**Kick-off: head-tail positioner for robot welding cells**

Integrators who build welding cells for trailer and farm-machinery makers want a single-axis head-tail positioner. It turns a flat open work table about a horizontal axis, so that one robot reaches every side. They will call off 300 a year and expect it assembled, ready to stand beside the robot.

**Work**
- Payload is 500 kg, with its centre up to 120 mm off the axis.
- Existing fixtures need a 2,500 x 800 mm table, with M12 threads at 100 mm pitch along each side and 12 mm dowel holes.
- Work swings within a 600 mm radius. The level table top is 650 to 850 mm above the floor.
- Sag under an evenly spread full load is at most 3 mm at any angle.

**Motion**
- Turning is endless: 0.5 to 7 degrees a second for welding, and half a turn in 3 s.
- Repeatability is 0.1 degree. The table holds still when power fails.
- The robot cabinet has one spare servo axis: 200 V three-phase, 2 kW.

**Welding**
- 500 A at 60% duty returns from the table, through no bearing or gear.
- Expect spatter and dust, and a table up to 50 K hotter than the floor structure.
- Leave a 30 mm way along the axis at the cabinet's end for later air lines.
- A two-channel emergency stop to ISO 13850 goes at the end away from the cabinet.

**Site**
- Length is at most 3.6 m. The base is no wider than the table, and mass is at most 750 kg.
- It is moved by fork truck, with tines 150 x 50 mm set 900 mm apart, and held by M16 floor anchors.

We are a steel fabrication and machining shop. Our plate and tube come in inch sizes, and we have no fitters to spare for shimming or scraping.

---

## What the axis has to turn

The work asks 500 × 9.81 × 0.12 = 589 N m. The table's tubes, strips and pads weigh about 88 kg, centred 86 mm below the axis, which adds 74 N m when the work hangs on the same side. The brackets that hold it add 21 N m. The worst holding torque is 684 N m.

For indexing, the work's inertia is 500 × (0.8²/12 + 0.12²) = 34 kg m², and the table adds about 10. Seen from the table through 119.4:1, the chosen motor's rotor adds ½ × 2.0 kg × (0.035 m)² × 119.4² = 17, and the gears about 12. Reaching 100 degrees a second in 1 s takes about 130 N m more, so just under 820 N m in all.

If all the work stands at one end, that end carries about 5.4 kN.

## Main choices

| Question | Taken | Rejected | Why it loses |
|---|---|---|---|
| Driven ends | One, with an idling tail | Both | The cabinet has one spare axis |
| Reduction | Spur pair and hollow cycloidal reducer | Worm gear of like ratio | At 50% efficiency, 9.55 × 119.4 × 0.5 = 570 N m, under 684 |
| Motor place | 102 mm below the axis | In line | It blocks the way for air lines |
| Tail bearing | Floats along the axis | Fixed | 50 K over 2.7 m grows 1.6 mm, which would push the columns apart |
| Current return | Brush and collector | Cable | Endless turning winds it up |

## Getting 912 N m from a 2 kW motor

A 24-tooth gear drives one of 78, module 2, and the reducer gives 36.75:1. Together that is 119.4:1.

| Link | Gives | Needed |
|---|---|---|
| Motor, 9.55 N m at 80% efficiency | 912 N m at the table | 820 |
| Reducer, rated | 980 N m | 820 |
| Reducer, peak | 2,450 N m | emergency stop |
| Speed from 2,000 rpm | 100 degrees/s | half turn in 3 s |

At the reducer's peak the teeth carry 25.6 N m / 24 mm = 1.07 kN. Over a 16 mm face that bends them at about 100 MPa, modest for case-hardened steel.

The motor lies inside the 200 mm deep head column and comes out through a window in its back, where 4 mm remain to the cover. The gearing stands in front of the column in a cast housing. A pipe of 34.9 mm bore through the reducer closes the grease bath and leaves the air way.

## A table that stays straight on edge

The long sides are 63.5 x 82.55 x 4.76 tube with a 50.8 x 7.94 strip on top, which gives 12.7 mm of thread for M12. The worst sag comes with the table on edge, where both sides have I = 1.73 × 10⁶ mm⁴. Simply supported, 5WL³/384EI = 2.5 mm under the work alone; the long sides' own 64 kg bring it to 2.9 mm. Level, the tubes alone give 1.9 mm.

Drop brackets put the table top 45 mm below the axis, which brings the work's centre nearer to it. The table rests on a shelf in each bracket, held by eight M12 screws and two dowels in all, so it comes out sideways without opening either bearing.

Driving one end has a price. An evenly spread 589 N m twists the tail end by (T/2)L/GJ, about 0.17 degree for the tubes alone. The same work gives the same twist, so it is taught in.

## Keeping welding current out of the gears

The head bracket is parted from the output flange by a 4 mm laminate disc. Six M12 at 35 kN clamp it through a steel ring, with about 24 MPa on the laminate. Friction at 0.16 holds 210 kN × 0.05 m × 0.16 = 1,700 N m. An emergency stop can reach 2,450, so three 16 mm pins in laminate bushes carry the other 750 N m, 3.0 kN each. If heat and creep slackened the clamp altogether, they would carry 9.7 kN each, about 40 MPa on the bushes, where laminate bears over 100.

At the tail, current passes through bracket and shaft into a brass collector. Two copper-graphite half rings, 250 A each, press on it with four 55 N springs. The bearing housing is insulated from its column, so the bearing closes no circuit.

## Lining up two columns 2.8 m apart

The gear housing's seat is milled after the head column is welded. The tail housing can shift 6 mm any way on its column and is clamped where the reducer's axis is found. A self-aligning bearing takes up the tilt. It floats 4 mm each way: 2 for the distance between columns and 2 for heat. No shims are needed.

## Base and handling

Two 82.55 mm square tubes run the full length, with feet under both columns and at the middle. Four bolted loops take the tines. At 640 kg, each carries 1.6 kN if the load is shared evenly.

## Materials and processes at 300 a year

| Pieces | Material | Process | What it asks of the shape |
|---|---|---|---|
| Rails, cross members, table tubes | S235 tube | Sawn, drilled, welded | Vents in closed tubes |
| Columns, feet, covers, loops | S235 plate | Laser-cut, some folded | Inside radii of 5 and 12 mm at the folds |
| Brackets, shelves | S235 bright bar | Milled or sawn, finished after welding | 1 mm to skim off the shelf's seat |
| Gear housing | Cast iron | Sand-cast, milled | 1.5 degree draft |
| Gears | 16MnCr5 | Turned, hobbed, hardened, ground | 1 mm shoulder radii |
| Flanges, shafts, tail housing | C45 | Turned, drilled, seats ground | Holes from the end faces |
| Insulators | Phenolic laminate | Turned or routed | Clamped discs are loaded across the plies |
| Collector | Brass | Turned | Face and pilot in one chucking |

Reducer, motor with brake and encoder, bearings, seals, brushes, sockets and stop button are bought.

## Cables

None crosses the turning joint. Motor, brake and encoder leads run down the head column through grommets to sockets near its foot. The tail column carries two 35 mm² return cables and the stop circuit. The small sockets are keyed differently, so leads can't be swapped.

## Assembly and service

1. Weld and machine the columns, line them up on the base and stitch them down.
2. Build the gearbox, bolt it to the head column from inside, then fit the motor through the window.
3. Clamp the tail housing on the reducer's axis and slide in the finished spindle.
4. Fit the brackets, then the table from the side, then the brush and collector, and last the panels, fork loops and eyebolts.

A 12 mm dowel through the tail flange into the bearing cap finds level again, and locks the table while the motor and its brake are out. It is removed before running. The brush allows 5 mm of wear.

## Check against the brief

| Target | Verdict |
|---|---|
| 500 kg at 120 mm | Torque met: 912 N m against 684. Reducer's tilting moment to be checked: with an even load WL/8 = 5.8 kN × 2.7 m / 8 = 2 kN m |
| Fixture footprint, threads, dowels | Met in size: 2,500 x 800 mm, M12 at 100 mm, four 12 mm holes; the buyer is to confirm the dowels' places |
| 600 mm swing | Met: 680 mm to the fork loops |
| Table height | Met: 770 mm |
| Sag 3 mm | Not shown: 2.9 mm on edge with the long sides' weight; the give of brackets, reducer and columns is to be worked out before release, and heavier long tubes taken if the sum passes 3 |
| Endless turning; half turn in 3 s | Met: about 2.8 s |
| 0.5 to 7 degrees/s | Range met; smoothness at 10 motor rpm to be tested |
| 0.1 degree | To be tested; spur backlash adds only 0.003 degree |
| Holding without power | To be tested; an estimated 13.7 N m brake gives 1,640 N m at the table |
| Spare axis, 200 V and 2 kW | Met: one motor of 200 V and 2 kW |
| 500 A at 60%, through no bearing or gear | Path and brush rating met, 500 A; heating to be tested |
| Spatter and dust | To be tested; the main insulators stand 6 mm proud of the steel discs they cover, and the tail bearing is sealed |
| 50 K difference | Met: 1.6 mm growth in 2 mm allowed |
| 30 mm air way | Met: 34.9 mm |
| Emergency stop | Two contacts fitted; stopping to be tested in the cell |
| Length 3.6 m; base 800 mm | Met: 3.27 m; 695 mm |
| 750 kg | 640 kg estimated; to be weighed |
| Tines, anchors | Met: 162 x 62 mm clear; six 18 mm holes |

Weak spots still open are the table's twist, only 4 mm between the head's spatter cap and the table's end, and 5.5 mm of iron beside one reducer thread at the grease outlet. A fixture that overhangs the head end at axis height will hit the cap. The buyer has yet to say whether any does, in which case the head must stand further out, and whether teaching in the twist suits him. The iron's strength at that thread is to be worked out, or the outlet moved.

design.py (build123d, millimetres) builds the pieces and their assembly, and ends with product, the parts list, where each made piece names the folder of its shop programs. Its other words: bodies: what moves as one, the first standing still; joins: how the copies of a body hold; joints: a tree, each at 0 in the pose drawn; couples: gears, screws, belts and cables; cables: drawn only; order: each copy with the way it comes from, and how far; show: about six seconds of the product at work; carries: the load of its use; yearly: how many are made in a year; spec: the ratings, loads, sizes and flows of such a product; turn: leaves its place by turning; drives: what moves each axis; tools: tool points with their payload; unit: two parts of one bought reducer or screw; tolerances: datums, sizes and fits that matter, by piece. Part 1 of 3:

FILE: design.py
"""Single-axis head-tail frame welding positioner for 500 kg.

A servo motor in the head column turns an open tube frame through a spur stage and a hollow cycloidal reducer.
The tail column carries the frame's other end on a floating bearing, and takes the welding current off by a brush.
x runs across the base, y from head to tail, z up. Pieces of a column have z along the axis toward the frame, and y up.
"""

import math
from typing import NamedTuple

from build123d import *


class Holes(NamedTuple):
    """Like holes in one face. "out" is the face's normal; the depth of a blind tapped hole is that of its thread."""

    spots: list
    d: float
    depth: float
    out: tuple = (0, 0, 1)
    tapped: bool = False
    blind: bool = False
    reamed: bool = False
    counterbore: tuple = None
    countersink: float = None
    fine: float = None

    @property
    def pitch(self):
        return self.fine or PITCH[self.d]

    @property
    def tap_drill(self):
        return self.d - self.fine if self.fine else TAP_DRILL[self.d]


class Turned(NamedTuple):
    """A round piece: its outside and its bore as steps (diameter, from z, to z), and the chamfer on its edges.

    "lead" is a cone in place of the outside's first chamfer: its smallest diameter, and its length.
    """

    outside: list
    inside: list = []
    edge: float = 0.5
    lead: tuple = None


def ring(circle, count, z, first=0, centre=(0, 0)):
    """Evenly spaced spots on a bolt circle."""
    return [polar(circle, first + 360 * k / count, z, centre) for k in range(count)]


def polar(circle, angle, z, centre=(0, 0)):
    return (centre[0] + circle / 2 * math.cos(math.radians(angle)), centre[1] + circle / 2 * math.sin(math.radians(angle)), z)


def corners(across, along, z, centre=(0, 0)):
    """The four corners of a rectangular hole pattern."""
    return [(centre[0] + sx * across / 2, centre[1] + sy * along / 2, z) for sx, sy in ((-1, -1), (1, -1), (1, 1), (-1, 1))]


def lifted(spots, z):
    return [(x, y, z) for x, y, _ in spots]


# ---- Standards
UP, DOWN = (0, 0, 1), (0, 0, -1)
PITCH = {4: 0.7, 5: 0.8, 6: 1, 8: 1.25, 10: 1.5, 12: 1.75}
TAP_DRILL = {4: 3.3, 5: 4.2, 6: 5, 8: 6.8, 10: 8.5, 12: 10.2}
CLEARANCE = {4: 4.5, 6: 6.6, 8: 9, 10: 11, 12: 13.5}
CAP_HEAD = {4: (7, 3), 6: (10, 5), 8: (13, 6), 10: (16, 8), 12: (18, 10)}  # ISO 4762: head, key
BUTTON_HEAD = {5: (9.5, 2.75, 3), 6: (10.5, 3.3, 4), 8: (14, 4.4, 5)}  # ISO 7380: head, height, key
WASHER = {6: (6.4, 12, 1.6), 12: (13, 24, 2.5)}  # ISO 7089: bore, outside, thickness
SPRING_WASHER = {8: (18, 2), 10: (23, 2.5), 12: (29, 3)}  # DIN 6796, captive and pressed flat: outside, thickness
SUNK_M6 = 13.44  # ISO 10642 head
TOOTHED_T = 0.7  # DIN 6798 A, M6
NUT_M6 = (10, 5.2)  # ISO 4032: across flats, height
COUNTERBORE_M8, COUNTERBORE_M12 = (15, 9), (20, 12.6)
RUN_OUT = 2  # pitches drilled past a blind thread
PILOT_PLAY, LAMINATE_PLAY = 0.03, 0.15  # off a spigot's diameter
DOWEL_PRESS, SEAT_PRESS = 0.03, 0.05  # interference in a reamed hole, and between ground seats
DOWEL_PLAY = 0.03  # in a reamed hole that a dowel comes out of
LEAD_IN = 0.5
SKIM = 1  # milled off a seat after welding

COVER_T, SHEET_T, STRAP_T, WALL_T, RING_T, TOP_T, PAD_T, FACE_T, BRACKET_T = 1.9, 3.04, 4.76, 7.94, 9.53, 12.7, 15.88, 19.05, 25.4

# ---- Base
BASE_L, BASE_W, BASE_MID = 3250, 530, -19
RAIL, RAIL_WALL, RAIL_R = 82.55, 6.35, 8
RAIL_X = (BASE_W - RAIL) / 2
RAIL_Z = PAD_T + RAIL / 2
DECK_Z = PAD_T + RAIL
DECK_W = 420
CROSS_L = BASE_W - 2 * RAIL
CROSS_PITCH = 700
VENT_D = 6  # lets the air out of a closed tube as it is welded
CROSS_VENT = Holes([(0, 0, -RAIL / 2)], VENT_D, RAIL_WALL, DOWN)
RAIL_VENT = Holes([(BASE_L / 4, 0, -RAIL / 2)], VENT_D, RAIL_WALL, DOWN)
FOOT_L, FOOT_W, FOOT_R, FOOT_INSET = 165, 115, 10, 102
FOOT_X = BASE_W / 2 - RAIL
FOOT_Y = (BASE_MID - BASE_L / 2 + FOOT_INSET, 0, BASE_MID + BASE_L / 2 - FOOT_INSET)
ANCHOR_D, ANCHOR_INSET = 18, 24  # for an M16 floor anchor
FOOT_RIB_PITCH, FOOT_RIB_H, FOOT_RIB_L, FOOT_RIB_TOP, FOOT_RIB_TOE, FOOT_RIB_SNIPE = 86, 70, 58, 24, 26, 10
LASHING_D, LASHING_AT = 12, (20, 30)
SEAT_W, SEAT_MARGIN, SEAT_R = 506, 21, 3
SEAT_Z = DECK_Z + PAD_T
LOOP_X, LOOP_Y = 236, 450
LOOP_L, LOOP_H, LOOP_W, LOOP_TAB, LOOP_R, LOOP_SCREWS = 172, 70, 50, 32, 5, 210
LOOP_BOSS_D, LOOP_BOSS_L = 19.05, 18  # welded into the rail, for the thread that its wall is too thin for
LOOP_THREAD = Holes([(0, 0, 0)], 10, LOOP_BOSS_L, tapped=True)
LOOP_HOLES = Holes([(s * LOOP_SCREWS / 2, 0, STRAP_T) for s in (-1, 1)], CLEARANCE[10], STRAP_T)

# ---- Columns, measured from the axis and from the face that looks at the frame
AXIS_H, COLUMN_TOP, COLUMN_W, COLUMN_R = 701, 155, 400, 12
AXIS_Z = SEAT_Z + AXIS_H
COLUMN_H = AXIS_H + COLUMN_TOP
COLUMN_INSIDE = COLUMN_W - 2 * WALL_T
HEAD_Y, HEAD_DEPTH = -1418, 200
TAIL_Y, TAIL_DEPTH = 1408, 170
RIB_Y, GROMMET_X, GROMMET_D, GROMMET_LIP = -268, 90, 40, 3
EYE_X = 168  # a pair of eyebolts lifts one column in the works; the whole machine is lifted by its fork loops only
EYE_TURN = (45, 145, 20, 20)
COVER_W, COVER_H, COVER_Y, COVER_R = 304, 320, -34, 5
COVER_SPOTS = corners(284, 252, 0, (0, COVER_Y))
WINDOW_W, WINDOW_H, WINDOW_R = 260, 284, 15
PLATE_W, PLATE_H, PLATE_Y = 160, 98, -607
PLATE_SPOTS = corners(124, 72, 0, (0, PLATE_Y))
HATCH_W, HATCH_H, HATCH_R = 102, 86, 8
PANEL_SCREW, PANEL_HOLE = 5, 5.8
LARGE_SOCKET, SMALL_SOCKET, STOP_THREAD, SOCKET_PITCH, SOCKET_PLAY = 32, 20, 22, 1.5, 0.6  # M32, M20 and M22 panel threads
POWER_AT, BRAKE_AT, ENCODER_AT = (0, PLATE_Y + 19), (-25, PLATE_Y - 22), (25, PLATE_Y - 22)
WELD_AT, SIGNAL_AT, STOP_AT = (20, PLATE_Y - 12), (-30, PLATE_Y - 12), (-95, 65)
SOCKET_BACK, SMALL_BACK, STOP_BACK = 34, 24, 44  # how far they reach behind their panel's face
ENCODER_CODE, BRAKE_CODE, STOP_CODE = (8, 180), (4, 130), (5, 80)  # poles, and degrees between the two keys: no lead fits another's socket
STUD_D, STUD_L = 6, 15
STUD_HOLE = Holes([(-38, PLATE_Y + 28, SHEET_T)], STUD_D, SHEET_T)  # for the plate's earth stud, flush under the coat

# ---- Frame, measured from the axis
POSE = 1.5
FRAME_L, FRAME_W, FRAME_DROP = 2500, 800, 45
TUBE_W, TUBE_H, TUBE_WALL, TUBE_R = 63.5, 82.55, 4.76, 6.35
STRIP_W = 50.8
LONG_L, END_L = FRAME_L - TUBE_W, FRAME_W - TUBE_W  # on the centre line
LONG_STRIP_L, END_STRIP_L = LONG_L + STRIP_W, END_L - STRIP_W
FIXTURE_THREAD, FIXTURE_PITCH, LONG_HOLES, END_HOLES = 12, 100, 24, 7
FIXTURE_DOWEL, FIXTURE_DOWEL_X = 12, 1100  # H7, to put a fixture back in its taught place
FRAME_VENT = Holes([(END_L / 4, 0, -TUBE_H / 2)], VENT_D, TUBE_WALL, DOWN)
TUBE_Y = -FRAME_DROP - WALL_T - TUBE_H / 2
PAD_Y = TUBE_Y - TUBE_H / 2 - PAD_T
PAD_L, PAD_W, PAD_OFFSET, PAD_R = 250, 72, 7, 3
DOWEL_D, DOWEL_L, DOWEL_PROUD = 10, 30, 15
PAD_SPOTS = [(x, 0, 0) for x in (-72, -30, 30, 72)]
PAD_THREADS = Holes(PAD_SPOTS, 12, PAD_T, DOWN, tapped=True)
PAD_DOWEL = Holes([(0, 0, 0)], DOWEL_D - DOWEL_PRESS, PAD_T, DOWN, reamed=True)

# ---- Drop brackets
BRACKET_Y = 1298  # their backs, from the frame's middle
BRACKET_W, BRACKET_TOP, BRACKET_BOTTOM, BRACKET_R = 190.5, 73, -190, 6
BRACKET_PILOT = 60
BRACKET_SPOTS = ring(100, 6, BRACKET_T, 90)
TAIL_BRACKET_HOLES = Holes(BRACKET_SPOTS, CLEARANCE[12], BRACKET_T, counterbore=COUNTERBORE_M12)
POCKET_D, POCKET_DEPTH = 138, 12  # for the head's clamp ring
BRACKET_WEB = BRACKET_T - POCKET_DEPTH
BRACKET_HOLES = Holes(lifted(BRACKET_SPOTS, BRACKET_WEB), 16.5, BRACKET_WEB)
BUSH_SEATS = Holes(ring(168, 3, 0, 20), 22, 19, DOWN, blind=True)  # for the head's drive pins
GROOVE_W, GROOVE_DEPTH = BRACKET_T + 0.2, 5  # locates the shelf for welding
GROOVE_Y = PAD_Y + SKIM - BRACKET_T / 2
SHELF_W, SHELF_T, SHELF_ROOT = 88.9, BRACKET_T - SKIM, 15  # the root is left as rolled, for the weld
SHELF_REACH = BRACKET_Y - LONG_L / 2 - (BRACKET_T - GROOVE_DEPTH)  # from the groove's floor to the middle of the end tube
SHELF_HOLES = Holes([(x, SHELF_REACH, 0) for x, _, _ in PAD_SPOTS], CLEARANCE[12], SHELF_T)
SHELF_DOWEL = Holes([(0, SHELF_REACH, 0)], DOWEL_D + DOWEL_PLAY, SHELF_T, reamed=True)  # places the frame on the head, and the tail bearing in its float

# ---- Spur stage
MODULE, PRESSURE_ANGLE, BACKLASH, INPUT_TEETH, CENTRE_TEETH = 2, 20, 0.08, 24, 78
MOTOR_Y = -MODULE * (INPUT_TEETH + CENTRE_TEETH) / 2
MOTOR_SHAFT, KEY_W, KEY_H, KEY_L, KEY_SUNK, KEYWAY_TO = 22, 6, 6, 25, 3.5, 13.8  # DIN 6885 key on a shaft of 22
INPUT_HUB, INPUT_BACK, INPUT_FRONT = -9, 3, 21
SHOULDER_R = 1  # against quench cracks
INPUT_GEAR = Turned([(36, INPUT_HUB, INPUT_BACK), (MODULE * (INPUT_TEETH + 2), INPUT_BACK, INPUT_FRONT)], [(MOTOR_SHAFT, INPUT_HUB, INPUT_FRONT)])
GEAR_WASHER_T = 4
GEAR_WASHER = Turned([(30, 0, GEAR_WASHER_T)], [(CLEARANCE[8], 0, GEAR_WASHER_T)])
CAVITY_FLOOR, CENTRE_BACK, CENTRE_WEB, CENTRE_FRONT, CENTRE_BORE = 2, 4, 12, 20, 62
CENTRE_GEAR = Turned([(68, CAVITY_FLOOR, CENTRE_BACK), (MODULE * (CENTRE_TEETH + 2), CENTRE_BACK, CENTRE_FRONT)],
                     [(CENTRE_BORE, CAVITY_FLOOR, CENTRE_WEB), (106, CENTRE_WEB, CENTRE_FRONT)])
CENTRE_HOLES = Holes(ring(88, 6, CENTRE_BACK), CLEARANCE[6], CENTRE_WEB - CENTRE_BACK, DOWN, countersink=SUNK_M6)

# ---- Reducer, RV-100C size
REDUCER_RATIO, REDUCER_D, REDUCER_PILOT, REDUCER_BOLTS = 36.75, 250, 199, 233
REDUCER_BACK, REDUCER_SEAT, REDUCER_FLANGE, REDUCER_FACE = 34, 50, 72, 94
REDUCER_SPOTS = ring(REDUCER_BOLTS, 14, REDUCER_SEAT, -90)
CARRIER_PILOT = 80
CARRIER_THREADS = Holes(ring(142, 9, REDUCER_FACE), 12, 30, tapped=True, blind=True)
SLEEVE_THREADS = Holes(lifted(CENTRE_HOLES.spots, CENTRE_WEB), 6, CENTRE_FRONT - CENTRE_WEB, DOWN, tapped=True)
LARGE_CORD, LARGE_GLAND = 3, (8, 2.3)  # O-ring cord; its recess, larger in diameter and deep
SMALL_CORD, SMALL_GLAND = 2, (5.4, 1.5)

# ---- Motor, 130 frame, measured from its flange
MOTOR_SIDE, MOTOR_CORNERS, MOTOR_FLANGE, MOTOR_SPIGOT, MOTOR_BOLTS = 130, 165, 13, 110, 145
MOTOR_BODY, MOTOR_FLUTES, ENCODER_SIDE = 126, 122, 90
STATOR_END, BRAKE_END, ENCODER_END = -118, -150, -177
SHAFT_SHOULDER, SHAFT_END = 9, 38  # ordered short: the usual 55 would meet the reducer
POWER_PLUG, SIGNAL_PLUG, BRAKE_PLUG, PLUG_GRIP, PLUG_LEG = 23, 17, 12, 10, 42  # M23, M17 and M12 connectors
POWER_TIP, BRAKE_TIP, ENCODER_TIP = (78, 0, -70), (77, 0, -134), (-59, 0, -164)
SHAFT_THREAD = Holes([(0, 0, SHAFT_END)], 8, 19, tapped=True, blind=True)

# ---- Gear housing
HOUSING_BACK, HOUSING_R, LOBE_R, DRAFT = -18, 130, 95, 1.5
BOSS_R, BOSS_LOBE_R, BOSS_WAIST_R, BOSS_PLAY = 96, 84, 35, 0.15
PIPE_D, PIPE_BORE, SEAL_D, SEAL_W = 45, 34.925, 60, 7
SEAL_FLOOR, SEAL_LEAD_IN, PIPE_LEAD = HOUSING_BACK + SEAL_W + 1, 1, (41, 5.5)  # ISO 6194: the seat is 8 deep, and the pipe leads in at 20 degrees
GEAR_BEARING, GEAR_FLOAT = (60, 78, 10), 0.3  # 6812
GEAR_BEARING_Z = CAVITY_FLOOR - GEAR_BEARING[2]
HOUSING_BORES = [  # diameter, from z, to z
    (SEAL_D, HOUSING_BACK, SEAL_FLOOR),
    (55, SEAL_FLOOR, GEAR_BEARING_Z - 2 * GEAR_FLOAT),
    (72, GEAR_BEARING_Z - 2 * GEAR_FLOAT, GEAR_BEARING_Z - GEAR_FLOAT),
    (GEAR_BEARING[1] + 0.01, GEAR_BEARING_Z - GEAR_FLOAT, CAVITY_FLOOR),  # H7; the reducer locates the pinion along the axis
    (168, CAVITY_FLOOR, REDUCER_BACK - 0.5),
    (REDUCER_PILOT, REDUCER_BACK - 0.5, REDUCER_SEAT - LARGE_GLAND[1]),
    (REDUCER_PILOT + LARGE_GLAND[0], REDUCER_SEAT - LARGE_GLAND[1], REDUCER_SEAT),
]
MOTOR_BORES = [
    (MOTOR_SPIGOT + SMALL_GLAND[0], HOUSING_BACK, HOUSING_BACK + SMALL_GLAND[1]),
    (MOTOR_SPIGOT, HOUSING_BACK + SMALL_GLAND[1], HOUSING_BACK + 6),
    (98, HOUSING_BACK + 6, 18),
    (58, 18, 31),
]
SEAL_BORE, _, _, BEARING_BORE, _, PILOT_BORE, _ = HOUSING_BORES
SPIGOT_BORE = MOTOR_BORES[1]
REDUCER_THREADS = Holes(REDUCER_SPOTS[1:], 10, 21, tapped=True, blind=True)  # the input gear takes the lowest one's place
MOUNT_THREADS = Holes([polar(224, 90 + s * (k + 0.5) * 360 / len(REDUCER_SPOTS), 0) for s in (-1, 1) for k in range(1, 5)], 12, 25, DOWN, tapped=True, blind=True)
MOTOR_THREADS = Holes(ring(MOTOR_BOLTS, 4, HOUSING_BACK, 45, (0, MOTOR_Y)), 8, 12, DOWN, tapped=True, blind=True)
BATTERY_Y, BATTERY_BOX, BATTERY_EARS = 58, (62, 24, 22), 3
BATTERY_THREADS = Holes([(s * 38, BATTERY_Y, HOUSING_BACK) for s in (-1, 1)], 4, 9, DOWN, tapped=True, blind=True)
GREASE_Z, GREASE_FLAT, GREASE_THREAD, GREASE_PITCH, GREASE_WAY = 11, 3, 11, 1, 46  # M10 x 1
GREASE_OUTLET = Holes([(0, HOUSING_R - GREASE_FLAT, GREASE_Z)], 10, GREASE_THREAD, (0, 1, 0), tapped=True, blind=True, fine=GREASE_PITCH)
GREASE_INLET = Holes([(0, MOTOR_Y - LOBE_R + GREASE_FLAT, GREASE_Z)], 10, GREASE_THREAD, (0, -1, 0), tapped=True, blind=True, fine=GREASE_PITCH)
GREASE_WAYS = [Holes(port.spots, port.tap_drill, GREASE_WAY, port.out) for port in (GREASE_OUTLET, GREASE_INLET)]
MOUNT_HOLES = Holes(MOUNT_THREADS.spots, CLEARANCE[12], FACE_T)
HOUSING_RIM = 3  # of milled seat round the housing
EARTH_THREADS = Holes([(x, PLATE_Y + 35, -FACE_T) for x in (0, -30)], 6, 12, DOWN, tapped=True, blind=True)  # on spots left bare

# ---- Head output
FLANGE_D, INSULATOR_T, LINER_T, INSULATOR_RIM = 200, 4, 2, 6  # an insulator stands out by its rim, so that no bead of spatter bridges it
HEAD_BRACKET = -BRACKET_Y - HEAD_Y + SKIM
FLANGE_FACE = HEAD_BRACKET - INSULATOR_T
FLANGE_BACK, FLANGE_NOSE, NOSE_D = REDUCER_FACE - 4, HEAD_BRACKET + 12, 50
PIPE_SEAT, PIPE_START, PIPE_END = 46, HOUSING_BACK - 6, FLANGE_BACK + 20
OUTPUT_FLANGE = Turned([(CARRIER_PILOT - PILOT_PLAY, FLANGE_BACK, REDUCER_FACE), (FLANGE_D, REDUCER_FACE, FLANGE_FACE), (NOSE_D - LAMINATE_PLAY, FLANGE_FACE, FLANGE_NOSE)],
                       [(PIPE_SEAT, FLANGE_BACK, PIPE_END), (36, PIPE_END, FLANGE_NOSE)])
FLANGE_HOLES = Holes(lifted(CARRIER_THREADS.spots, FLANGE_FACE), CLEARANCE[12], FLANGE_FACE - REDUCER_FACE, counterbore=COUNTERBORE_M12)
FLANGE_THREADS = Holes(lifted(BRACKET_SPOTS, FLANGE_FACE), 12, FLANGE_FACE - REDUCER_FACE, tapped=True)
THROUGH_PIPE = Turned([(PIPE_D, PIPE_START, FLANGE_BACK), (PIPE_SEAT + SEAT_PRESS, FLANGE_BACK, PIPE_END)], [(PIPE_BORE, PIPE_START, PIPE_END)], 1, PIPE_LEAD)
HEAD_INSULATOR = Turned([(FLANGE_D + 2 * INSULATOR_RIM, FLANGE_FACE, HEAD_BRACKET), (BRACKET_PILOT - LAMINATE_PLAY, HEAD_BRACKET, FLANGE_NOSE)], [(NOSE_D, FLANGE_FACE, FLANGE_NOSE)])
HEAD_INSULATOR_HOLES = Holes(lifted(BRACKET_SPOTS, HEAD_BRACKET), BRACKET_HOLES.d, INSULATOR_T)
BUSH_HOLES = Holes(lifted(BUSH_SEATS.spots, HEAD_BRACKET), BUSH_SEATS.d + 0.5, INSULATOR_T)
DRIVE_PIN_D, DRIVE_PIN_L, DRIVE_PIN_SUNK = 16, 40, 20
DRIVE_PIN_HOLES = Holes(lifted(BUSH_SEATS.spots, FLANGE_FACE), DRIVE_PIN_D - DOWEL_PRESS, FLANGE_FACE - REDUCER_FACE, reamed=True)
BUSH_L = INSULATOR_T + BUSH_SEATS.depth - 0.5
BUSH_PRESS = 0.01  # on the pin; the bore is sized last, once the bush is pressed into the bracket
PIN_BUSH = Turned([(BUSH_SEATS.d + SEAT_PRESS, 0, BUSH_L)], [(DRIVE_PIN_D - BUSH_PRESS, 0, BUSH_L)])
SLEEVE_PLAY, SLEEVE_SHORT = 0.2, 0.5  # a sleeve is short at both ends, and takes none of the clamp's force
BRACKET_SLEEVE = Turned([(BRACKET_HOLES.d - SLEEVE_PLAY, SLEEVE_SHORT - INSULATOR_T, BRACKET_WEB + LINER_T - SLEEVE_SHORT)],
                        [(12.5, SLEEVE_SHORT - INSULATOR_T, BRACKET_WEB + LINER_T - SLEEVE_SHORT)], 0.3)
HEAD_LINER = (POCKET_D - 2 * LAMINATE_PLAY, NOSE_D)  # outside, bore
HEAD_LINER_HOLES = Holes(lifted(BRACKET_SPOTS, LINER_T), BRACKET_HOLES.d, LINER_T)
HEAD_RING = (130, 64)
HEAD_RING_HOLES = Holes(lifted(BRACKET_SPOTS, RING_T), 13, RING_T)
SPATTER_ROOM, SPATTER_WALL, SPATTER_PRESS, PLUG_D = RING_T + SPRING_WASHER[12][1] + 13, 3, 0.1, 60
SPATTER_CAP = Turned([(POCKET_D + SPATTER_PRESS, 0, SPATTER_ROOM + SPATTER_WALL)],
                     [(POCKET_D - 2 * SPATTER_WALL, 0, SPATTER_ROOM), (PLUG_D, SPATTER_ROOM, SPATTER_ROOM + SPATTER_WALL)])

# ---- Tail bearing
TAIL_DISC, TAIL_HUB, DISC_FRONT, HUB_FRONT, CAP_FRONT, TAIL_FLANGE_BACK = 238, 190, 26, 71, 81, 86
TAIL_BRACKET = TAIL_Y - BRACKET_Y
TAIL_BEARING, BEARING_Z = (60, 110, 28), 36  # 2212-2RS
FLOAT = 4  # each way: 2 for the error in the columns' distance, and 2 for heat growth
BEARING_FRONT = BEARING_Z + TAIL_BEARING[2]
TAIL_SHIFT = 6  # the housing moves so far any way on its column, and is clamped where a dial gauge or laser finds the reducer's axis
TAIL_SPIGOT, TAIL_BUSH, TAIL_BACK, TAIL_BORE = 140, 150, -20, 100
TAIL_OPENING = TAIL_BUSH + 2 * TAIL_SHIFT
TAIL_HOUSING = Turned([(TAIL_SPIGOT - LAMINATE_PLAY, TAIL_BACK, INSULATOR_T), (TAIL_DISC, INSULATOR_T, DISC_FRONT), (TAIL_HUB, DISC_FRONT, HUB_FRONT)],
                      [(TAIL_BORE, TAIL_BACK, BEARING_Z - FLOAT), (TAIL_BEARING[1] + 0.02, BEARING_Z - FLOAT, HUB_FRONT)], 1)  # G6
DISC_HOLES = Holes(ring(214, 8, DISC_FRONT, 22.5), CLEARANCE[8], DISC_FRONT - INSULATOR_T, counterbore=COUNTERBORE_M8)
TAIL_LINER, TAIL_LINER_BACK = (TAIL_DISC + 2 * INSULATOR_RIM, TAIL_BUSH + LAMINATE_PLAY), -FACE_T - LINER_T
TAIL_BUSH_BACK = TAIL_LINER_BACK - 5
TAIL_INSULATOR = Turned([(TAIL_BUSH, TAIL_BUSH_BACK, 0), (TAIL_LINER[0], 0, INSULATOR_T)], [(TAIL_SPIGOT, TAIL_BUSH_BACK, INSULATOR_T)])
TAIL_INSULATOR_HOLES = Holes(lifted(DISC_HOLES.spots, INSULATOR_T), 12, INSULATOR_T)
TAIL_FACE_HOLES = Holes(lifted(DISC_HOLES.spots, 0), TAIL_INSULATOR_HOLES.d + 2 * TAIL_SHIFT, FACE_T)
TAIL_LINER_HOLES = Holes(lifted(DISC_HOLES.spots, LINER_T), TAIL_INSULATOR_HOLES.d, LINER_T)
TAIL_RING = (TAIL_DISC, TAIL_BUSH + 0.6)
TAIL_RING_THREADS = Holes(lifted(DISC_HOLES.spots, TOP_T), 8, TOP_T, tapped=True)
HOUSING_SLEEVE = Turned([(TAIL_INSULATOR_HOLES.d - SLEEVE_PLAY, TAIL_LINER_BACK + SLEEVE_SHORT, INSULATOR_T - SLEEVE_SHORT)],
                        [(8.5, TAIL_LINER_BACK + SLEEVE_SHORT, INSULATOR_T - SLEEVE_SHORT)], 0.3)
ZERO_PIN, ZERO_Y = 12, 86  # a dowel put through the flange into the cap's notch zeroes the level frame, and locks it while the motor is out
ZERO_NOTCH = ZERO_PIN + DOWEL_PLAY
CAP_THREADS = Holes(ring(144, 6, HUB_FRONT), 6, 13, tapped=True, blind=True)
CAP_HOLES = Holes(lifted(CAP_THREADS.spots, CAP_FRONT), CLEARANCE[6], CAP_FRONT - HUB_FRONT, countersink=SUNK_M6)
BEARING_CAP = Turned([(TAIL_BEARING[1] - 0.1, BEARING_FRONT + FLOAT, HUB_FRONT), (TAIL_HUB, HUB_FRONT, CAP_FRONT)],
                     [(TAIL_BORE, BEARING_FRONT + FLOAT, HUB_FRONT + 2), (71, HUB_FRONT + 2, CAP_FRONT)])

# ---- Tail shaft and welding return
BRUSH_PLATE_BACK, SPRING_FITTED, BRUSH_T, COLLECTOR_T, COLLECTOR_PILOT = TAIL_BACK - 18, 26, 38, 24, 12
BRUSH_TRAVEL = 5 + FLOAT  # wear and float; the collector's pilot and screws take hold before it meets the brush
BRUSH_FRONT = BRUSH_PLATE_BACK - SPRING_FITTED
COLLECTOR_FACE = BRUSH_FRONT - BRUSH_T
COLLECTOR_BACK, SHAFT_BACK = COLLECTOR_FACE - COLLECTOR_T, COLLECTOR_FACE - COLLECTOR_PILOT
SHAFT_TAIL, SHAFT_SEAT, SHAFT_HEAD, SHAFT_HEAD_BACK = 55, 70, 75, TAIL_BRACKET - 8
LOCKNUT_PITCH, LOCKNUT_D, LOCKNUT_W, THREAD_START, RELIEF = 2, 80, 14, BEARING_Z - 17, (57, BEARING_Z - 3, BEARING_Z + 1)  # M60 x 2
TAIL_SHAFT = Turned([(SHAFT_TAIL - PILOT_PLAY, SHAFT_BACK, THREAD_START), (TAIL_BEARING[0], THREAD_START, RELIEF[1]), RELIEF,
                     (TAIL_BEARING[0] + 0.02, RELIEF[2], BEARING_FRONT), (69, BEARING_FRONT, TAIL_FLANGE_BACK),
                     (SHAFT_SEAT + SEAT_PRESS, TAIL_FLANGE_BACK, SHAFT_HEAD_BACK), (SHAFT_HEAD, SHAFT_HEAD_BACK, TAIL_BRACKET),
                     (BRACKET_PILOT - PILOT_PLAY, TAIL_BRACKET, TAIL_BRACKET + 25)], edge=1)
TAIL_FLANGE = Turned([(FLANGE_D, TAIL_FLANGE_BACK, TAIL_BRACKET)], [(SHAFT_SEAT, TAIL_FLANGE_BACK, SHAFT_HEAD_BACK), (SHAFT_HEAD + 1, SHAFT_HEAD_BACK, TAIL_BRACKET)])
TAIL_FLANGE_THREADS = Holes(lifted(BRACKET_SPOTS, TAIL_BRACKET), 12, TAIL_BRACKET - TAIL_FLANGE_BACK, tapped=True)
KEY_HOLES = Holes(lifted(CAP_THREADS.spots, TAIL_BRACKET), 18, TAIL_BRACKET - TAIL_FLANGE_BACK)  # the cap's screws go in through these
ZERO_HOLE = Holes([(0, ZERO_Y, TAIL_BRACKET)], ZERO_NOTCH, TAIL_BRACKET - TAIL_FLANGE_BACK, reamed=True)
SHAFT_THREADS = Holes(ring(34, 4, SHAFT_BACK, 45), 8, 20, DOWN, tapped=True, blind=True)
BRUSH_D, BRUSH_BORE, BRUSH_SPLIT, BRUSH_FLAT, DUST_GROOVE = 140, 70, 14, 66, (3, 6)
COLLECTOR = Turned([(BRUSH_D + 4, COLLECTOR_BACK, COLLECTOR_FACE)], [(13, COLLECTOR_BACK, SHAFT_BACK), (SHAFT_TAIL, SHAFT_BACK, COLLECTOR_FACE)])
COLLECTOR_HOLES = Holes(lifted(SHAFT_THREADS.spots, COLLECTOR_BACK), CLEARANCE[8], SHAFT_BACK - COLLECTOR_BACK, DOWN)
BRUSH_PLATE = Turned([(TAIL_SPIGOT - 2, BRUSH_PLATE_BACK, TAIL_BACK), (TAIL_BORE - 0.1, TAIL_BACK, TAIL_BACK + 4)], [(64, BRUSH_PLATE_BACK, TAIL_BACK + 4)])
BRUSH_PLATE_THREADS = Holes(ring(120, 2, TAIL_BACK, 90), 6, 14, DOWN, tapped=True, blind=True)  # reached between the brush's halves
BRUSH_PLATE_HOLES = Holes(lifted(BRUSH_PLATE_THREADS.spots, BRUSH_PLATE_BACK), CLEARANCE[6], TAIL_BACK - BRUSH_PLATE_BACK, DOWN)
PIN_D, PIN_L, PIN_HEAD, PIN_THREAD_L = 8, 50, (13, 5.5), 11  # ISO 7379
PIN_THREADS = Holes(ring(116, 4, BRUSH_PLATE_BACK, 45), 6, PIN_THREAD_L + 1.5, DOWN, tapped=True, blind=True)
PIN_GUIDES = Holes([p for p in lifted(PIN_THREADS.spots, COLLECTOR_FACE) if p[0] > 0], PIN_D + 0.2, BRUSH_T, DOWN,
                   counterbore=(PIN_HEAD[0] + 1, SPRING_FITTED + BRUSH_T - PIN_L + BRUSH_TRAVEL))
BRUSH_THREAD = Holes([(BRUSH_FLAT, 0, BRUSH_FRONT - 12)], 10, 16, (1, 0, 0), tapped=True, blind=True)  # the terminal's washer is 14.5 from the collector
SPRING_WIRE, SPRING_D, SPRING_COILS, SPRING_FREE = 1.6, 16, 8, 49  # 55 N each, 24 kPa on the brush; 34 N at the end of its travel
WELD_LUG, EARTH_LUG = (10.5, 20, 4, 14, 40), (6.4, 11, 1, 6, 18)  # hole, width, thickness, barrel, reach
WELD_THREAD = Holes([(0, 0, -SOCKET_BACK)], 10, 17, DOWN, tapped=True, blind=True)


def rail_holes(side):
    """For the fork loops' bosses; the countersink takes the weld."""
    return Holes([(s * LOOP_Y + x - BASE_MID, side * (RAIL_X - LOOP_X), RAIL / 2) for s in (-1, 1) for x, _, _ in LOOP_HOLES.spots], LOOP_BOSS_D, RAIL_WALL, countersink=LOOP_BOSS_D + 7)


def fixture_spots(count, z):
    return [((k - (count - 1) / 2) * FIXTURE_PITCH, 0, z) for k in range(count)]


def tube_threads(count):
    """The fixture threads run on through the tube's wall, for a diameter's length in all."""
    return Holes(fixture_spots(count, TUBE_H / 2), FIXTURE_THREAD, TUBE_WALL, tapped=True)


def strip_threads(count):
    return Holes(fixture_spots(count, WALL_T / 2), FIXTURE_THREAD, WALL_T, tapped=True)


def fixture_dowels(z, depth):
    return Holes([(s * FIXTURE_DOWEL_X, 0, z) for s in (-1, 1)], FIXTURE_DOWEL, depth, reamed=True)


def shell_threads(depth):
    return Holes(lifted(COVER_SPOTS + PLATE_SPOTS, -depth), PANEL_SCREW, WALL_T, DOWN, tapped=True)


def eye_threads(depth):
    return Holes([(s * EYE_X, depth / 2, TOP_T) for s in (-1, 1)], 10, TOP_T, tapped=True)


# ---- Features

def drill(*patterns):
    """Cuts hole patterns into the piece being built."""
    for holes in patterns:
        down = (Align.CENTER, Align.CENTER, Align.MAX)
        with Locations(*[Plane(spot, z_dir=holes.out) for spot in holes.spots]):
            Cylinder(holes.d / 2, holes.depth, align=down, mode=Mode.SUBTRACT)
            if holes.tapped and holes.blind:
                Cylinder(holes.tap_drill / 2, holes.depth + RUN_OUT * holes.pitch, align=down, mode=Mode.SUBTRACT)
            if holes.counterbore:
                Cylinder(holes.counterbore[0] / 2, holes.counterbore[1], align=down, mode=Mode.SUBTRACT)
            if holes.countersink:
                Cone(holes.d / 2, holes.countersink / 2, (holes.countersink - holes.d) / 2, align=down, mode=Mode.SUBTRACT)


def stepped(steps, edge, outward, lead=None):
    """The (diameter, z) points along a row of steps, with each edge that stands out chamfered."""
    points = []
    for k, (d, z0, z1) in enumerate(steps):
        ends = []
        for z, inward, other in ((z0, 1, k - 1), (z1, -1, k + 1)):
            rise = outward * (d - steps[other][0]) / 2 if 0 <= other < len(steps) else math.inf
            size = min(edge, rise, (z1 - z0) / 2.5)
            ends += [(d - 2 * outward * size, z), (d, z + inward * size)][::inward] if size > 0 else [(d, z)]
        points += [p for p in ends if not points or math.dist(p, points[-1]) > 1e-6]
    if lead:
        points[:2] = [(lead[0], steps[0][1]), (steps[0][0], steps[0][1] + lead[1])]
    return points


def half_section(piece):
    """The sketch that a round piece is revolved from."""
    outside = stepped(piece.outside, piece.edge, 1, piece.lead)
    inside = stepped(piece.inside, piece.edge, -1) or [(0, outside[0][1]), (0, outside[-1][1])]
    with BuildSketch(Plane.XZ) as sketch:
        Polygon(*[(d / 2, z) for d, z in outside + inside[::-1]], align=None)
    return sketch.sketch


def revolved(piece, *patterns):
    """A round piece with its hole patterns."""
    with BuildPart() as part:
        revolve(half_section(piece), Axis.Z)
        drill(*patterns)
    return part.part


def rims(part, *circles):
    """The round edges at these (diameter, z)."""
    return [e for e in part.edges().filter_by(GeomType.CIRCLE) if any(math.dist((2 * e.radius, e.arc_center.Z), circle) < 1e-3 for circle in circles)]


def hexagon(across_flats, z):
    with BuildSketch(Plane.XY.offset(z)) as sketch:
        RegularPolygon(across_flats / 2, 6, major_radius=False)
    return sketch.sketch


def tube_section(width, height, wall, radius):
    with BuildSketch(Plane.YZ) as sketch:
        RectangleRounded(width, height, radius)
        RectangleRounded(width - 2 * wall, height - 2 * wall, radius - wall, mode=Mode.SUBTRACT)
    return sketch.sketch


def plate(outline, thickness, *patterns):
    """A flat piece with its drilled holes."""
    with BuildPart() as part:
        extrude(outline, thickness, dir=UP)
        drill(*patterns)
    return part.part


def annulus(outside, bore):
    with BuildSketch() as sketch:
        Circle(outside / 2)
        Circle(bore / 2, mode=Mode.SUBTRACT)
    return sketch.sketch


def tooth_gaps(teeth, z):
    """The gaps of an involute spur gear, with a tooth on +x."""
    pitch_r = MODULE * teeth / 2
    base_r, root_r, out_r = pitch_r * math.cos(math.radians(PRESSURE_ANGLE)), pitch_r - 1.25 * MODULE, pitch_r + 1.1 * MODULE

    def involute(r):
        angle = math.acos(min(base_r / r, 1))
        return math.tan(angle) - angle

    def flank(r, side):
        half_gap = (math.pi * MODULE / 2 + BACKLASH) / (2 * pitch_r) - involute(pitch_r) + involute(r)
        return (r * math.cos(half_gap), side * r * math.sin(half_gap))

    radii = [root_r + (out_r - root_r) * k / 6 for k in range(7)]
    with BuildSketch() as gap:
        with BuildLine():
            left, right = (Spline(*[flank(r, side) for r in radii]) for side in (1, -1))
            Line(left @ 0, right @ 0)
            Line(left @ 1, right @ 1)
        make_face()
    with BuildSketch(Plane.XY.offset(z)) as gaps:
        with PolarLocations(0, teeth, 180 / teeth):
            add(gap.sketch)
    return gaps.sketch


# ---- Base

def rail(side):
    with BuildPart() as part:
        extrude(tube_section(RAIL, RAIL, RAIL_WALL, RAIL_R), BASE_L / 2, both=True)
        drill(rail_holes(side), RAIL_VENT)
    return part.part


def make_right_rail():
    return rail(1)


def make_left_rail():
    return rail(-1)


def make_cross_member():
    with BuildPart() as part:
        extrude(tube_section(RAIL, RAIL, RAIL_WALL, RAIL_R), CROSS_L / 2, both=True)
        drill(CROSS_VENT)
    return part.part


def make_loop_boss():
    with BuildPart() as part:
        Cylinder(LOOP_BOSS_D / 2, LOOP_BOSS_L, align=(Align.CENTER, Align.CENTER, Align.MAX))
        drill(LOOP_THREAD)
    return part.part


def make_rail_cap():
    with BuildPart() as part:
        with BuildSketch():
            RectangleRounded(RAIL, RAIL, RAIL_R)
        extrude(amount=STRAP_T)
    return part.part


def make_deck():
    with BuildPart() as part:
        with BuildSketch():
            Rectangle(TAIL_Y - HEAD_Y - 2 * SEAT_MARGIN, DECK_W)
        extrude(amount=SHEET_T)
    return part.part


def make_foot():
    with BuildPart() as part:
        with BuildSketch() as outline:
            Rectangle(FOOT_L, FOOT_W, align=(Align.MIN, Align.CENTER))
            fillet(outline.vertices().group_by(Axis.X)[-1], FOOT_R)
            with Locations((FOOT_L - ANCHOR_INSET, 0)):
                Circle(ANCHOR_D / 2, mode=Mode.SUBTRACT)
        extrude(amount=PAD_T)
    return part.part


def make_foot_rib():
    """Its inner corner is sniped to clear the rail's radius and weld."""
    with BuildPart() as part:
        with BuildSketch():
            Polygon((FOOT_RIB_SNIPE, 0), (FOOT_RIB_L, 0), (FOOT_RIB_L, FOOT_RIB_TOE), (FOOT_RIB_TOP, FOOT_RIB_H), (0, FOOT_RIB_H), (0, FOOT_RIB_SNIPE), align=None)
            with Locations(LASHING_AT):
                Circle(LASHING_D / 2, mode=Mode.SUBTRACT)
        extrude(amount=WALL_T)
    return part.part


def seat(depth):
    with BuildPart() as part:
        with BuildSketch():
            RectangleRounded(SEAT_W, depth + 2 * SEAT_MARGIN, SEAT_R)
        extrude(amount=PAD_T)
    return part.part


def make_head_seat():
    return seat(HEAD_DEPTH)


def make_tail_seat():
    return seat(TAIL_DEPTH)


def make_fork_loop():
    """A hat section that a fork truck's tine passes through."""
    inner, outer, end = LOOP_L / 2 - STRAP_T, LOOP_L / 2, LOOP_L / 2 + LOOP_TAB
    with BuildPart() as part:
        with BuildSketch(Plane.XZ) as section:
            half = [(inner, LOOP_H - STRAP_T), (inner, 0), (end, 0), (end, STRAP_T), (outer, STRAP_T), (outer, LOOP_H)]
            Polygon(*half, *[(-x, z) for x, z in half[::-1]], align=None)
            for bends, radius in (((half[0], half[4]), LOOP_R), ((half[1], half[5]), LOOP_R + STRAP_T)):
                fillet([v for v in section.vertices() if any(math.dist((abs(v.X), v.Y), p) < 1e-3 for p in bends)], radius)
        extrude(amount=LOOP_W / 2, both=True)
        drill(LOOP_HOLES)
    return part.part


# ---- Columns

def shell_windows(z):
    with BuildSketch(Plane.XY.offset(z)) as sketch:
        with Locations((0, COVER_Y)):
            RectangleRounded(WINDOW_W, WINDOW_H, WINDOW_R)
        with Locations((0, PLATE_Y)):
            RectangleRounded(HATCH_W, HATCH_H, HATCH_R)
    return sketch.sketch


def shell(depth):
    """The back and both sides of a column, folded from one plate."""
    with BuildPart() as part:
        with BuildSketch(Plane.XZ.offset(-COLUMN_TOP)) as section:
            Rectangle(COLUMN_W, depth, align=(Align.CENTER, Align.MAX))
            fillet(section.vertices().group_by(Axis.Y)[0], COLUMN_R + WALL_T)
            RectangleRounded(COLUMN_INSIDE, 2 * (depth - WALL_T), COLUMN_R, mode=Mode.SUBTRACT)
        extrude(amount=COLUMN_H)
        extrude(shell_windows(-depth), WALL_T, mode=Mode.SUBTRACT)
        drill(shell_threads(depth))
    return part.part


def make_head_shell():
    return shell(HEAD_DEPTH)


def make_tail_shell():
    return shell(TAIL_DEPTH)


def face_outline():
    with BuildSketch(Plane.XY.offset(-FACE_T)) as sketch:
        with Locations((0, COLUMN_TOP - COLUMN_H / 2)):
            Rectangle(COLUMN_INSIDE, COLUMN_H)
    return sketch.sketch


def boss_outline(grown, z):
    """Round the axis and round the motor: it centres the gear housing and keeps it from turning."""
    with BuildSketch(Plane.XY.offset(z)) as sketch:
        with Locations((0, MOTOR_Y / 2)):
            SlotCenterToCenter(-MOTOR_Y, 2 * (BOSS_LOBE_R + grown), rotation=90)
        Circle(BOSS_R + grown)
        fillet(sketch.vertices().filter_by_position(Axis.Y, MOTOR_Y + 1, -1), BOSS_WAIST_R - grown)
    return sketch.sketch


def make_head_face():
    """The gear housing's seat is milled on the welded column, square to its foot."""
    with BuildPart() as part:
        extrude(face_outline(), FACE_T)
        extrude(pear(HOUSING_RIM, 0), SKIM, dir=DOWN, mode=Mode.SUBTRACT)
        extrude(boss_outline(0, 0), -FACE_T, mode=Mode.SUBTRACT)
        chamfer(part.faces().filter_by(Plane.XY).sort_by(Axis.Z)[-2].inner_wires()[0].edges(), LEAD_IN)
        drill(MOUNT_HOLES, EARTH_THREADS)
    return part.part


def make_tail_face():
    """Its holes leave the bearing housing room to be aligned; the bearing itself takes up the face's tilt."""
    with BuildPart() as part:
        extrude(face_outline(), FACE_T)
        Hole(TAIL_OPENING / 2)
        drill(TAIL_FACE_HOLES)
    return part.part


def column_inside(depth, cable_ways=False):
    """What fills a column's section behind its face; y runs from the face to the back."""
    with BuildSketch() as sketch:
        with Locations((0, FACE_T)):
            Rectangle(COLUMN_INSIDE, depth - FACE_T - WALL_T, align=(Align.CENTER, Align.MIN))
        fillet(sketch.vertices().group_by(Axis.Y)[-1], COLUMN_R)
        if cable_ways:
            with Locations((-GROMMET_X, depth / 2), (GROMMET_X, depth / 2)):
                Circle(GROMMET_D / 2, mode=Mode.SUBTRACT)
    return sketch.sketch


def make_head_top():
    return plate(column_inside(HEAD_DEPTH), TOP_T, eye_threads(HEAD_DEPTH))


def make_tail_top():
    return plate(column_inside(TAIL_DEPTH), TOP_T, eye_threads(TAIL_DEPTH))


def make_head_rib():
    return plate(column_inside(HEAD_DEPTH, cable_ways=True), WALL_T)


def make_tail_rib():
    return plate(column_inside(TAIL_DEPTH, cable_ways=True), WALL_T)


def panel(width, height, middle, thickness, screws, openings, *drilled):
    """A sheet that is screwed over a window; openings are (place, thread) of what is mounted in it."""
    with BuildPart() as part:
        with BuildSketch():
            with Locations((0, middle)):
                RectangleRounded(width, height, COVER_R)
            with Locations(*screws):
                Circle(PANEL_HOLE / 2, mode=Mode.SUBTRACT)
            for place, thread in openings:
                with Locations(place):
                    Circle((thread + SOCKET_PLAY) / 2, mode=Mode.SUBTRACT)
        extrude(amount=thickness)
        drill(*drilled)
    return part.part


def make_head_cover():
    return panel(COVER_W, COVER_H, COVER_Y, COVER_T, COVER_SPOTS, [])


def make_tail_cover():
    return panel(COVER_W, COVER_H, COVER_Y, COVER_T, COVER_SPOTS, [(STOP_AT, STOP_THREAD)])


def make_head_socket_plate():
    return panel(PLATE_W, PLATE_H, PLATE_Y, SHEET_T, PLATE_SPOTS, [(POWER_AT, LARGE_SOCKET), (BRAKE_AT, SMALL_SOCKET), (ENCODER_AT, SMALL_SOCKET)], STUD_HOLE)


def make_tail_socket_plate():
    return panel(PLATE_W, PLATE_H, PLATE_Y, SHEET_T, PLATE_SPOTS, [(WELD_AT, LARGE_SOCKET), (SIGNAL_AT, SMALL_SOCKET)])


# ---- Frame and brackets

def frame_tube(length, *patterns):
    """Mitred at both ends; +y is the frame's outside."""
    with BuildPart() as part:
        extrude(tube_section(TUBE_W, TUBE_H, TUBE_WALL, TUBE_R), length / 2 + TUBE_W, both=True)
        for side in (-1, 1):
            split(bisect_by=Plane((side * length / 2, 0, 0), z_dir=(-side, 1, 0)))
        drill(*patterns)
    return part.part


def make_long_tube():
    return frame_tube(LONG_L, tube_threads(LONG_HOLES), fixture_dowels(TUBE_H / 2, TUBE_WALL))


def make_end_tube():
    return frame_tube(END_L, tube_threads(END_HOLES), FRAME_VENT)


def strip(length, *patterns):
    """Its top is milled on the welded frame, parallel to the pads."""
    with BuildPart() as part:
        Box(length, STRIP_W, WALL_T)
        drill(*patterns)
    return part.part


def make_long_strip():
    return strip(LONG_STRIP_L, strip_threads(LONG_HOLES), fixture_dowels(WALL_T / 2, WALL_T))


def make_end_strip():
    return strip(END_STRIP_L, strip_threads(END_HOLES))


def pad_outline():
    with BuildSketch() as sketch:
        with Locations((0, PAD_OFFSET)):
            RectangleRounded(PAD_L, PAD_W, PAD_R)
    return sketch.sketch


def make_frame_pad():
    return plate(pad_outline(), PAD_T, PAD_THREADS, PAD_DOWEL)


def bracket_blank():
    """Centred on its flange by the pilot bore; the shelf is welded into the groove."""
    with BuildPart() as part:
        with BuildSketch():
            with Locations((0, (BRACKET_TOP + BRACKET_BOTTOM) / 2)):
                RectangleRounded(BRACKET_W, BRACKET_TOP - BRACKET_BOTTOM, BRACKET_R)
            Circle(BRACKET_PILOT / 2, mode=Mode.SUBTRACT)
        extrude(amount=BRACKET_T)
        chamfer(rims(part, (BRACKET_PILOT, 0)), LEAD_IN)
        with Locations((0, GROOVE_Y, BRACKET_T)):
            Box(BRACKET_W, GROOVE_W, 2 * GROOVE_DEPTH, mode=Mode.SUBTRACT)
    return part.part


def make_bracket_plate():
    """The head's, which is insulated from its flange."""
    with BuildPart() as part:
        add(bracket_blank())
        with Locations((0, 0, BRACKET_T)):
            Hole(POCKET_D / 2, POCKET_DEPTH)
        drill(BRACKET_HOLES, BUSH_SEATS)
        chamfer(rims(part, (BUSH_SEATS.d, 0), (POCKET_D, BRACKET_T)), LEAD_IN)
    return part.part


def make_tail_bracket_plate():
    with BuildPart() as part:
        add(bracket_blank())
        chamfer(rims(part, (BRACKET_PILOT, BRACKET_T)), LEAD_IN)
        drill(TAIL_BRACKET_HOLES)
    return part.part


def make_bracket_shelf():
    """The edge at y = 0 goes into the bracket's groove. The frame's pad lies on the seat, z = 0, which is milled square to the welded bracket's back."""
    with BuildPart() as part:
        with BuildSketch(Plane.YZ):
            Polygon((0, -SHELF_T), (SHELF_W, -SHELF_T), (SHELF_W, 0), (SHELF_ROOT, 0), (SHELF_ROOT, SKIM), (0, SKIM), align=None)
        extrude(amount=BRACKET_W / 2, both=True)
        drill(SHELF_HOLES, SHELF_DOWEL)
        chamfer(rims(part, (SHELF_DOWEL.d, 0)), LEAD_IN)
    return part.part


# ---- Head drive

def pear(grown, z):
    """The gear housing's outline: two arcs and their tangents."""
    big, small = HOUSING_R + grown, LOBE_R + grown
    lean = math.degrees(math.asin((big - small) / MOTOR_Y))
    upper, lower = polar(2 * big, lean, 0)[:2], polar(2 * small, lean, 0, (0, MOTOR_Y))[:2]
    with BuildSketch(Plane.XY.offset(z)) as sketch:
        with BuildLine():
            ThreePointArc(upper, (0, big), (-upper[0], upper[1]))
            Line((-upper[0], upper[1]), (-lower[0], lower[1]))
            ThreePointArc((-lower[0], lower[1]), (0, MOTOR_Y - small), lower)
            Line(lower, upper)
        make_face()
    return sketch.sketch

def make_gear_housing():
    """Holds the reducer in front and the motor behind, with the spur stage in grease between them."""
    with BuildPart() as part:
        loft([pear(0, 0), pear(-REDUCER_SEAT * math.tan(math.radians(DRAFT)), REDUCER_SEAT)], ruled=True)
        for port in (GREASE_OUTLET, GREASE_INLET):
            split(bisect_by=Plane(port.spots[0], z_dir=port.out), keep=Keep.BOTTOM)
        extrude(boss_outline(-BOSS_PLAY, 0), HOUSING_BACK)
        chamfer(part.edges().group_by(Axis.Z)[0], LEAD_IN)
        for y, bores in ((0, HOUSING_BORES), (MOTOR_Y, MOTOR_BORES)):
            for d, z0, z1 in bores:
                with Locations((0, y, (z0 + z1) / 2)):
                    Cylinder(d / 2, z1 - z0, mode=Mode.SUBTRACT)
        chamfer(rims(part, SPIGOT_BORE[:2], BEARING_BORE[::2], PILOT_BORE[::2]), LEAD_IN)
        chamfer(rims(part, SEAL_BORE[:2]), SEAL_LEAD_IN)
        drill(REDUCER_THREADS, MOUNT_THREADS, MOTOR_THREADS, BATTERY_THREADS, GREASE_OUTLET, GREASE_INLET, *GREASE_WAYS)
    return part.part


def make_input_gear():
    with BuildPart() as part:
        revolve(half_section(INPUT_GEAR), Axis.Z)
        fillet(rims(part, INPUT_GEAR.outside[0][::2]), SHOULDER_R)
        extrude(tooth_gaps(INPUT_TEETH, INPUT_BACK), INPUT_FRONT - INPUT_BACK, dir=UP, mode=Mode.SUBTRACT)
        with Locations((0, 0, INPUT_HUB)):
            Box(KEYWAY_TO, KEY_W, INPUT_FRONT - INPUT_HUB, align=(Align.MIN, Align.CENTER, Align.MIN), mode=Mode.SUBTRACT)
    return part.part


def make_centre_gear():
    with BuildPart() as part:
        revolve(half_section(CENTRE_GEAR), Axis.Z)
        fillet(rims(part, CENTRE_GEAR.outside[0][::2], CENTRE_GEAR.inside[1][:2]), SHOULDER_R)
        drill(CENTRE_HOLES)
        extrude(tooth_gaps(CENTRE_TEETH, CENTRE_BACK), CENTRE_FRONT - CENTRE_BACK, dir=UP, mode=Mode.SUBTRACT)
    return part.part


def make_gear_washer():
    return revolved(GEAR_WASHER)


def make_output_flange():
    return revolved(OUTPUT_FLANGE, FLANGE_HOLES, FLANGE_THREADS, DRIVE_PIN_HOLES)


def make_through_pipe():
    """Closes the grease bath round the hollow axis, and leaves a way for a fixture's air lines."""
    return revolved(THROUGH_PIPE)


def make_head_insulator():
    return revolved(HEAD_INSULATOR, HEAD_INSULATOR_HOLES, BUSH_HOLES)


def make_pin_bush():
    """Insulates a drive pin, and is tight on it and in its seat: the three pins carry an emergency stop's torque without play."""
    return revolved(PIN_BUSH)


def make_bracket_sleeve():
    return revolved(BRACKET_SLEEVE)


def make_head_liner():
    return plate(annulus(*HEAD_LINER), LINER_T, HEAD_LINER_HOLES)


def make_head_clamp_ring():
    """Spreads the bracket screws' force over the whole liner."""
    return plate(annulus(*HEAD_RING), RING_T, HEAD_RING_HOLES)


def make_spatter_cap():
    """Shuts the earthed clamp ring and its screws away from the arc."""
    return revolved(SPATTER_CAP)


# ---- Tail bearing and welding return

def make_tail_housing():
    return revolved(TAIL_HOUSING, DISC_HOLES, CAP_THREADS, BRUSH_PLATE_THREADS)


def make_tail_insulator():
    return revolved(TAIL_INSULATOR, TAIL_INSULATOR_HOLES)


def make_housing_sleeve():
    return revolved(HOUSING_SLEEVE)


def make_tail_liner():
    return plate(annulus(*TAIL_LINER), LINER_T, TAIL_LINER_HOLES)


def make_tail_clamp_ring():
    """The disc screws' nut, inside the column where no spatter reaches it; it moves with the housing."""
    return plate(annulus(*TAIL_RING), TOP_T, TAIL_RING_THREADS)


def zero_notch():
    """Open to the rim, so that the pin finds it however the frame sags."""
    with BuildSketch(Plane.XY.offset(HUB_FRONT)) as sketch:
        with Locations((0, TAIL_HUB / 2)):
            SlotCenterToCenter(TAIL_HUB - 2 * (ZERO_Y - 2), ZERO_NOTCH, rotation=90)
    return sketch.sketch


def make_bearing_cap():
    with BuildPart() as part:
        revolve(half_section(BEARING_CAP), Axis.Z)
        extrude(zero_notch(), CAP_FRONT - HUB_FRONT, mode=Mode.SUBTRACT)
        drill(CAP_HOLES)
    return part.part


def make_tail_shaft():
    """Pressed into the tail flange up to its head, which the bracket then traps."""
    return revolved(TAIL_SHAFT, SHAFT_THREADS)


def make_tail_flange():
    return revolved(TAIL_FLANGE, TAIL_FLANGE_THREADS, KEY_HOLES, ZERO_HOLE)


def make_brush_plate():
    return revolved(BRUSH_PLATE, BRUSH_PLATE_HOLES, PIN_THREADS)


def make_collector_ring():
    return revolved(COLLECTOR, COLLECTOR_HOLES)


def make_brush_spring():
    return revolved(Turned([(SPRING_D, 0, SPRING_FITTED)], [(SPRING_D - 2 * SPRING_WIRE, 0, SPRING_FITTED)], 0))


# ---- Bought units: pilots, bolt circles and outer sizes are those of their type; their insides are plain rings

def make_reducer_case():
    case = Turned([(REDUCER_PILOT - PILOT_PLAY, REDUCER_BACK, REDUCER_SEAT), (REDUCER_D, REDUCER_SEAT, REDUCER_FLANGE), (REDUCER_PILOT, REDUCER_FLANGE, REDUCER_FACE - 2)],
                  [(180, REDUCER_BACK, REDUCER_SEAT), (164, REDUCER_SEAT, REDUCER_FLANGE), (180, REDUCER_FLANGE, REDUCER_FACE - 2)])
    return revolved(case, Holes(lifted(REDUCER_SPOTS, REDUCER_FLANGE), CLEARANCE[10], REDUCER_FLANGE - REDUCER_SEAT))


def make_reducer_carrier():
    """The output side, with the crankshafts, cycloid discs and main bearings that turn with it."""
    back, gland = CENTRE_FRONT + 4, REDUCER_FACE - SMALL_GLAND[1]
    carrier = Turned([(148, back, REDUCER_BACK), (179.9, REDUCER_BACK, REDUCER_SEAT - 0.05), (163.9, REDUCER_SEAT - 0.05, REDUCER_FLANGE + 0.05), (179.9, REDUCER_FLANGE + 0.05, REDUCER_FACE)],
                     [(73, back, 40), (84, 40, 50), (73, 50, FLANGE_BACK - 1), (CARRIER_PILOT, FLANGE_BACK - 1, gland), (CARRIER_PILOT + SMALL_GLAND[0], gland, REDUCER_FACE)], 0.3)
    return revolved(carrier, CARRIER_THREADS)


def make_reducer_input():
    """The hollow centre pinion, ordered with a flange for the centre gear and a seat for its bearing."""
    sleeve = Turned([(GEAR_BEARING[0] + 0.015, GEAR_BEARING_Z, CAVITY_FLOOR), (CENTRE_BORE - PILOT_PLAY, CAVITY_FLOOR, CENTRE_WEB), (104, CENTRE_WEB, CENTRE_FRONT),
                     (72, CENTRE_FRONT, 40.05), (83.94, 40.05, 49.95)], [(48, GEAR_BEARING_Z, 49.95)])
    return revolved(sleeve, SLEEVE_THREADS)


def motor_section(z):
    """Square, with the corners cut off flat to let a key reach the flange's screws."""
    with BuildSketch(Plane.XY.offset(z)) as sketch:
        Rectangle(MOTOR_BODY, MOTOR_BODY)
        Rectangle(MOTOR_FLUTES, MOTOR_FLUTES, rotation=45, mode=Mode.INTERSECT)
    return sketch.sketch


def motor_socket(tip, d):
    with BuildSketch(Plane(tip, z_dir=(-tip[0], 0, 0))) as sketch:
        Circle(d / 2)
    return sketch.sketch


def make_motor_stator():
    with BuildPart() as part:
        with BuildSketch():
            Rectangle(MOTOR_SIDE, MOTOR_SIDE)
            Circle(MOTOR_CORNERS / 2, mode=Mode.INTERSECT)
        extrude(amount=-MOTOR_FLANGE)
        extrude(motor_section(-MOTOR_FLANGE), STATOR_END + MOTOR_FLANGE)
        revolve(half_section(Turned([(MOTOR_SPIGOT - PILOT_PLAY, 0, 5)])), Axis.Z)
        extrude(motor_socket(POWER_TIP, POWER_PLUG), 2 * PLUG_GRIP)
        revolve(half_section(Turned([(20.06, STATOR_END, -105), (72, -105, -20), (28.06, -20, 5)], edge=0)), Axis.Z, mode=Mode.SUBTRACT)
        drill(Holes(ring(MOTOR_BOLTS, 4, 0, 45), CLEARANCE[8], MOTOR_FLANGE))
    return part.part


def make_motor_brake():
    with BuildPart() as part:
        extrude(motor_section(STATOR_END), BRAKE_END - STATOR_END)
        chamfer(part.edges().group_by(Axis.Z)[0], 3)
        extrude(motor_socket(BRAKE_TIP, BRAKE_PLUG), 2 * PLUG_GRIP)
        revolve(half_section(Turned([(21, BRAKE_END, -137.2), (92, -137.2, -130.8), (21, -130.8, STATOR_END)], edge=0)), Axis.Z, mode=Mode.SUBTRACT)
    return part.part
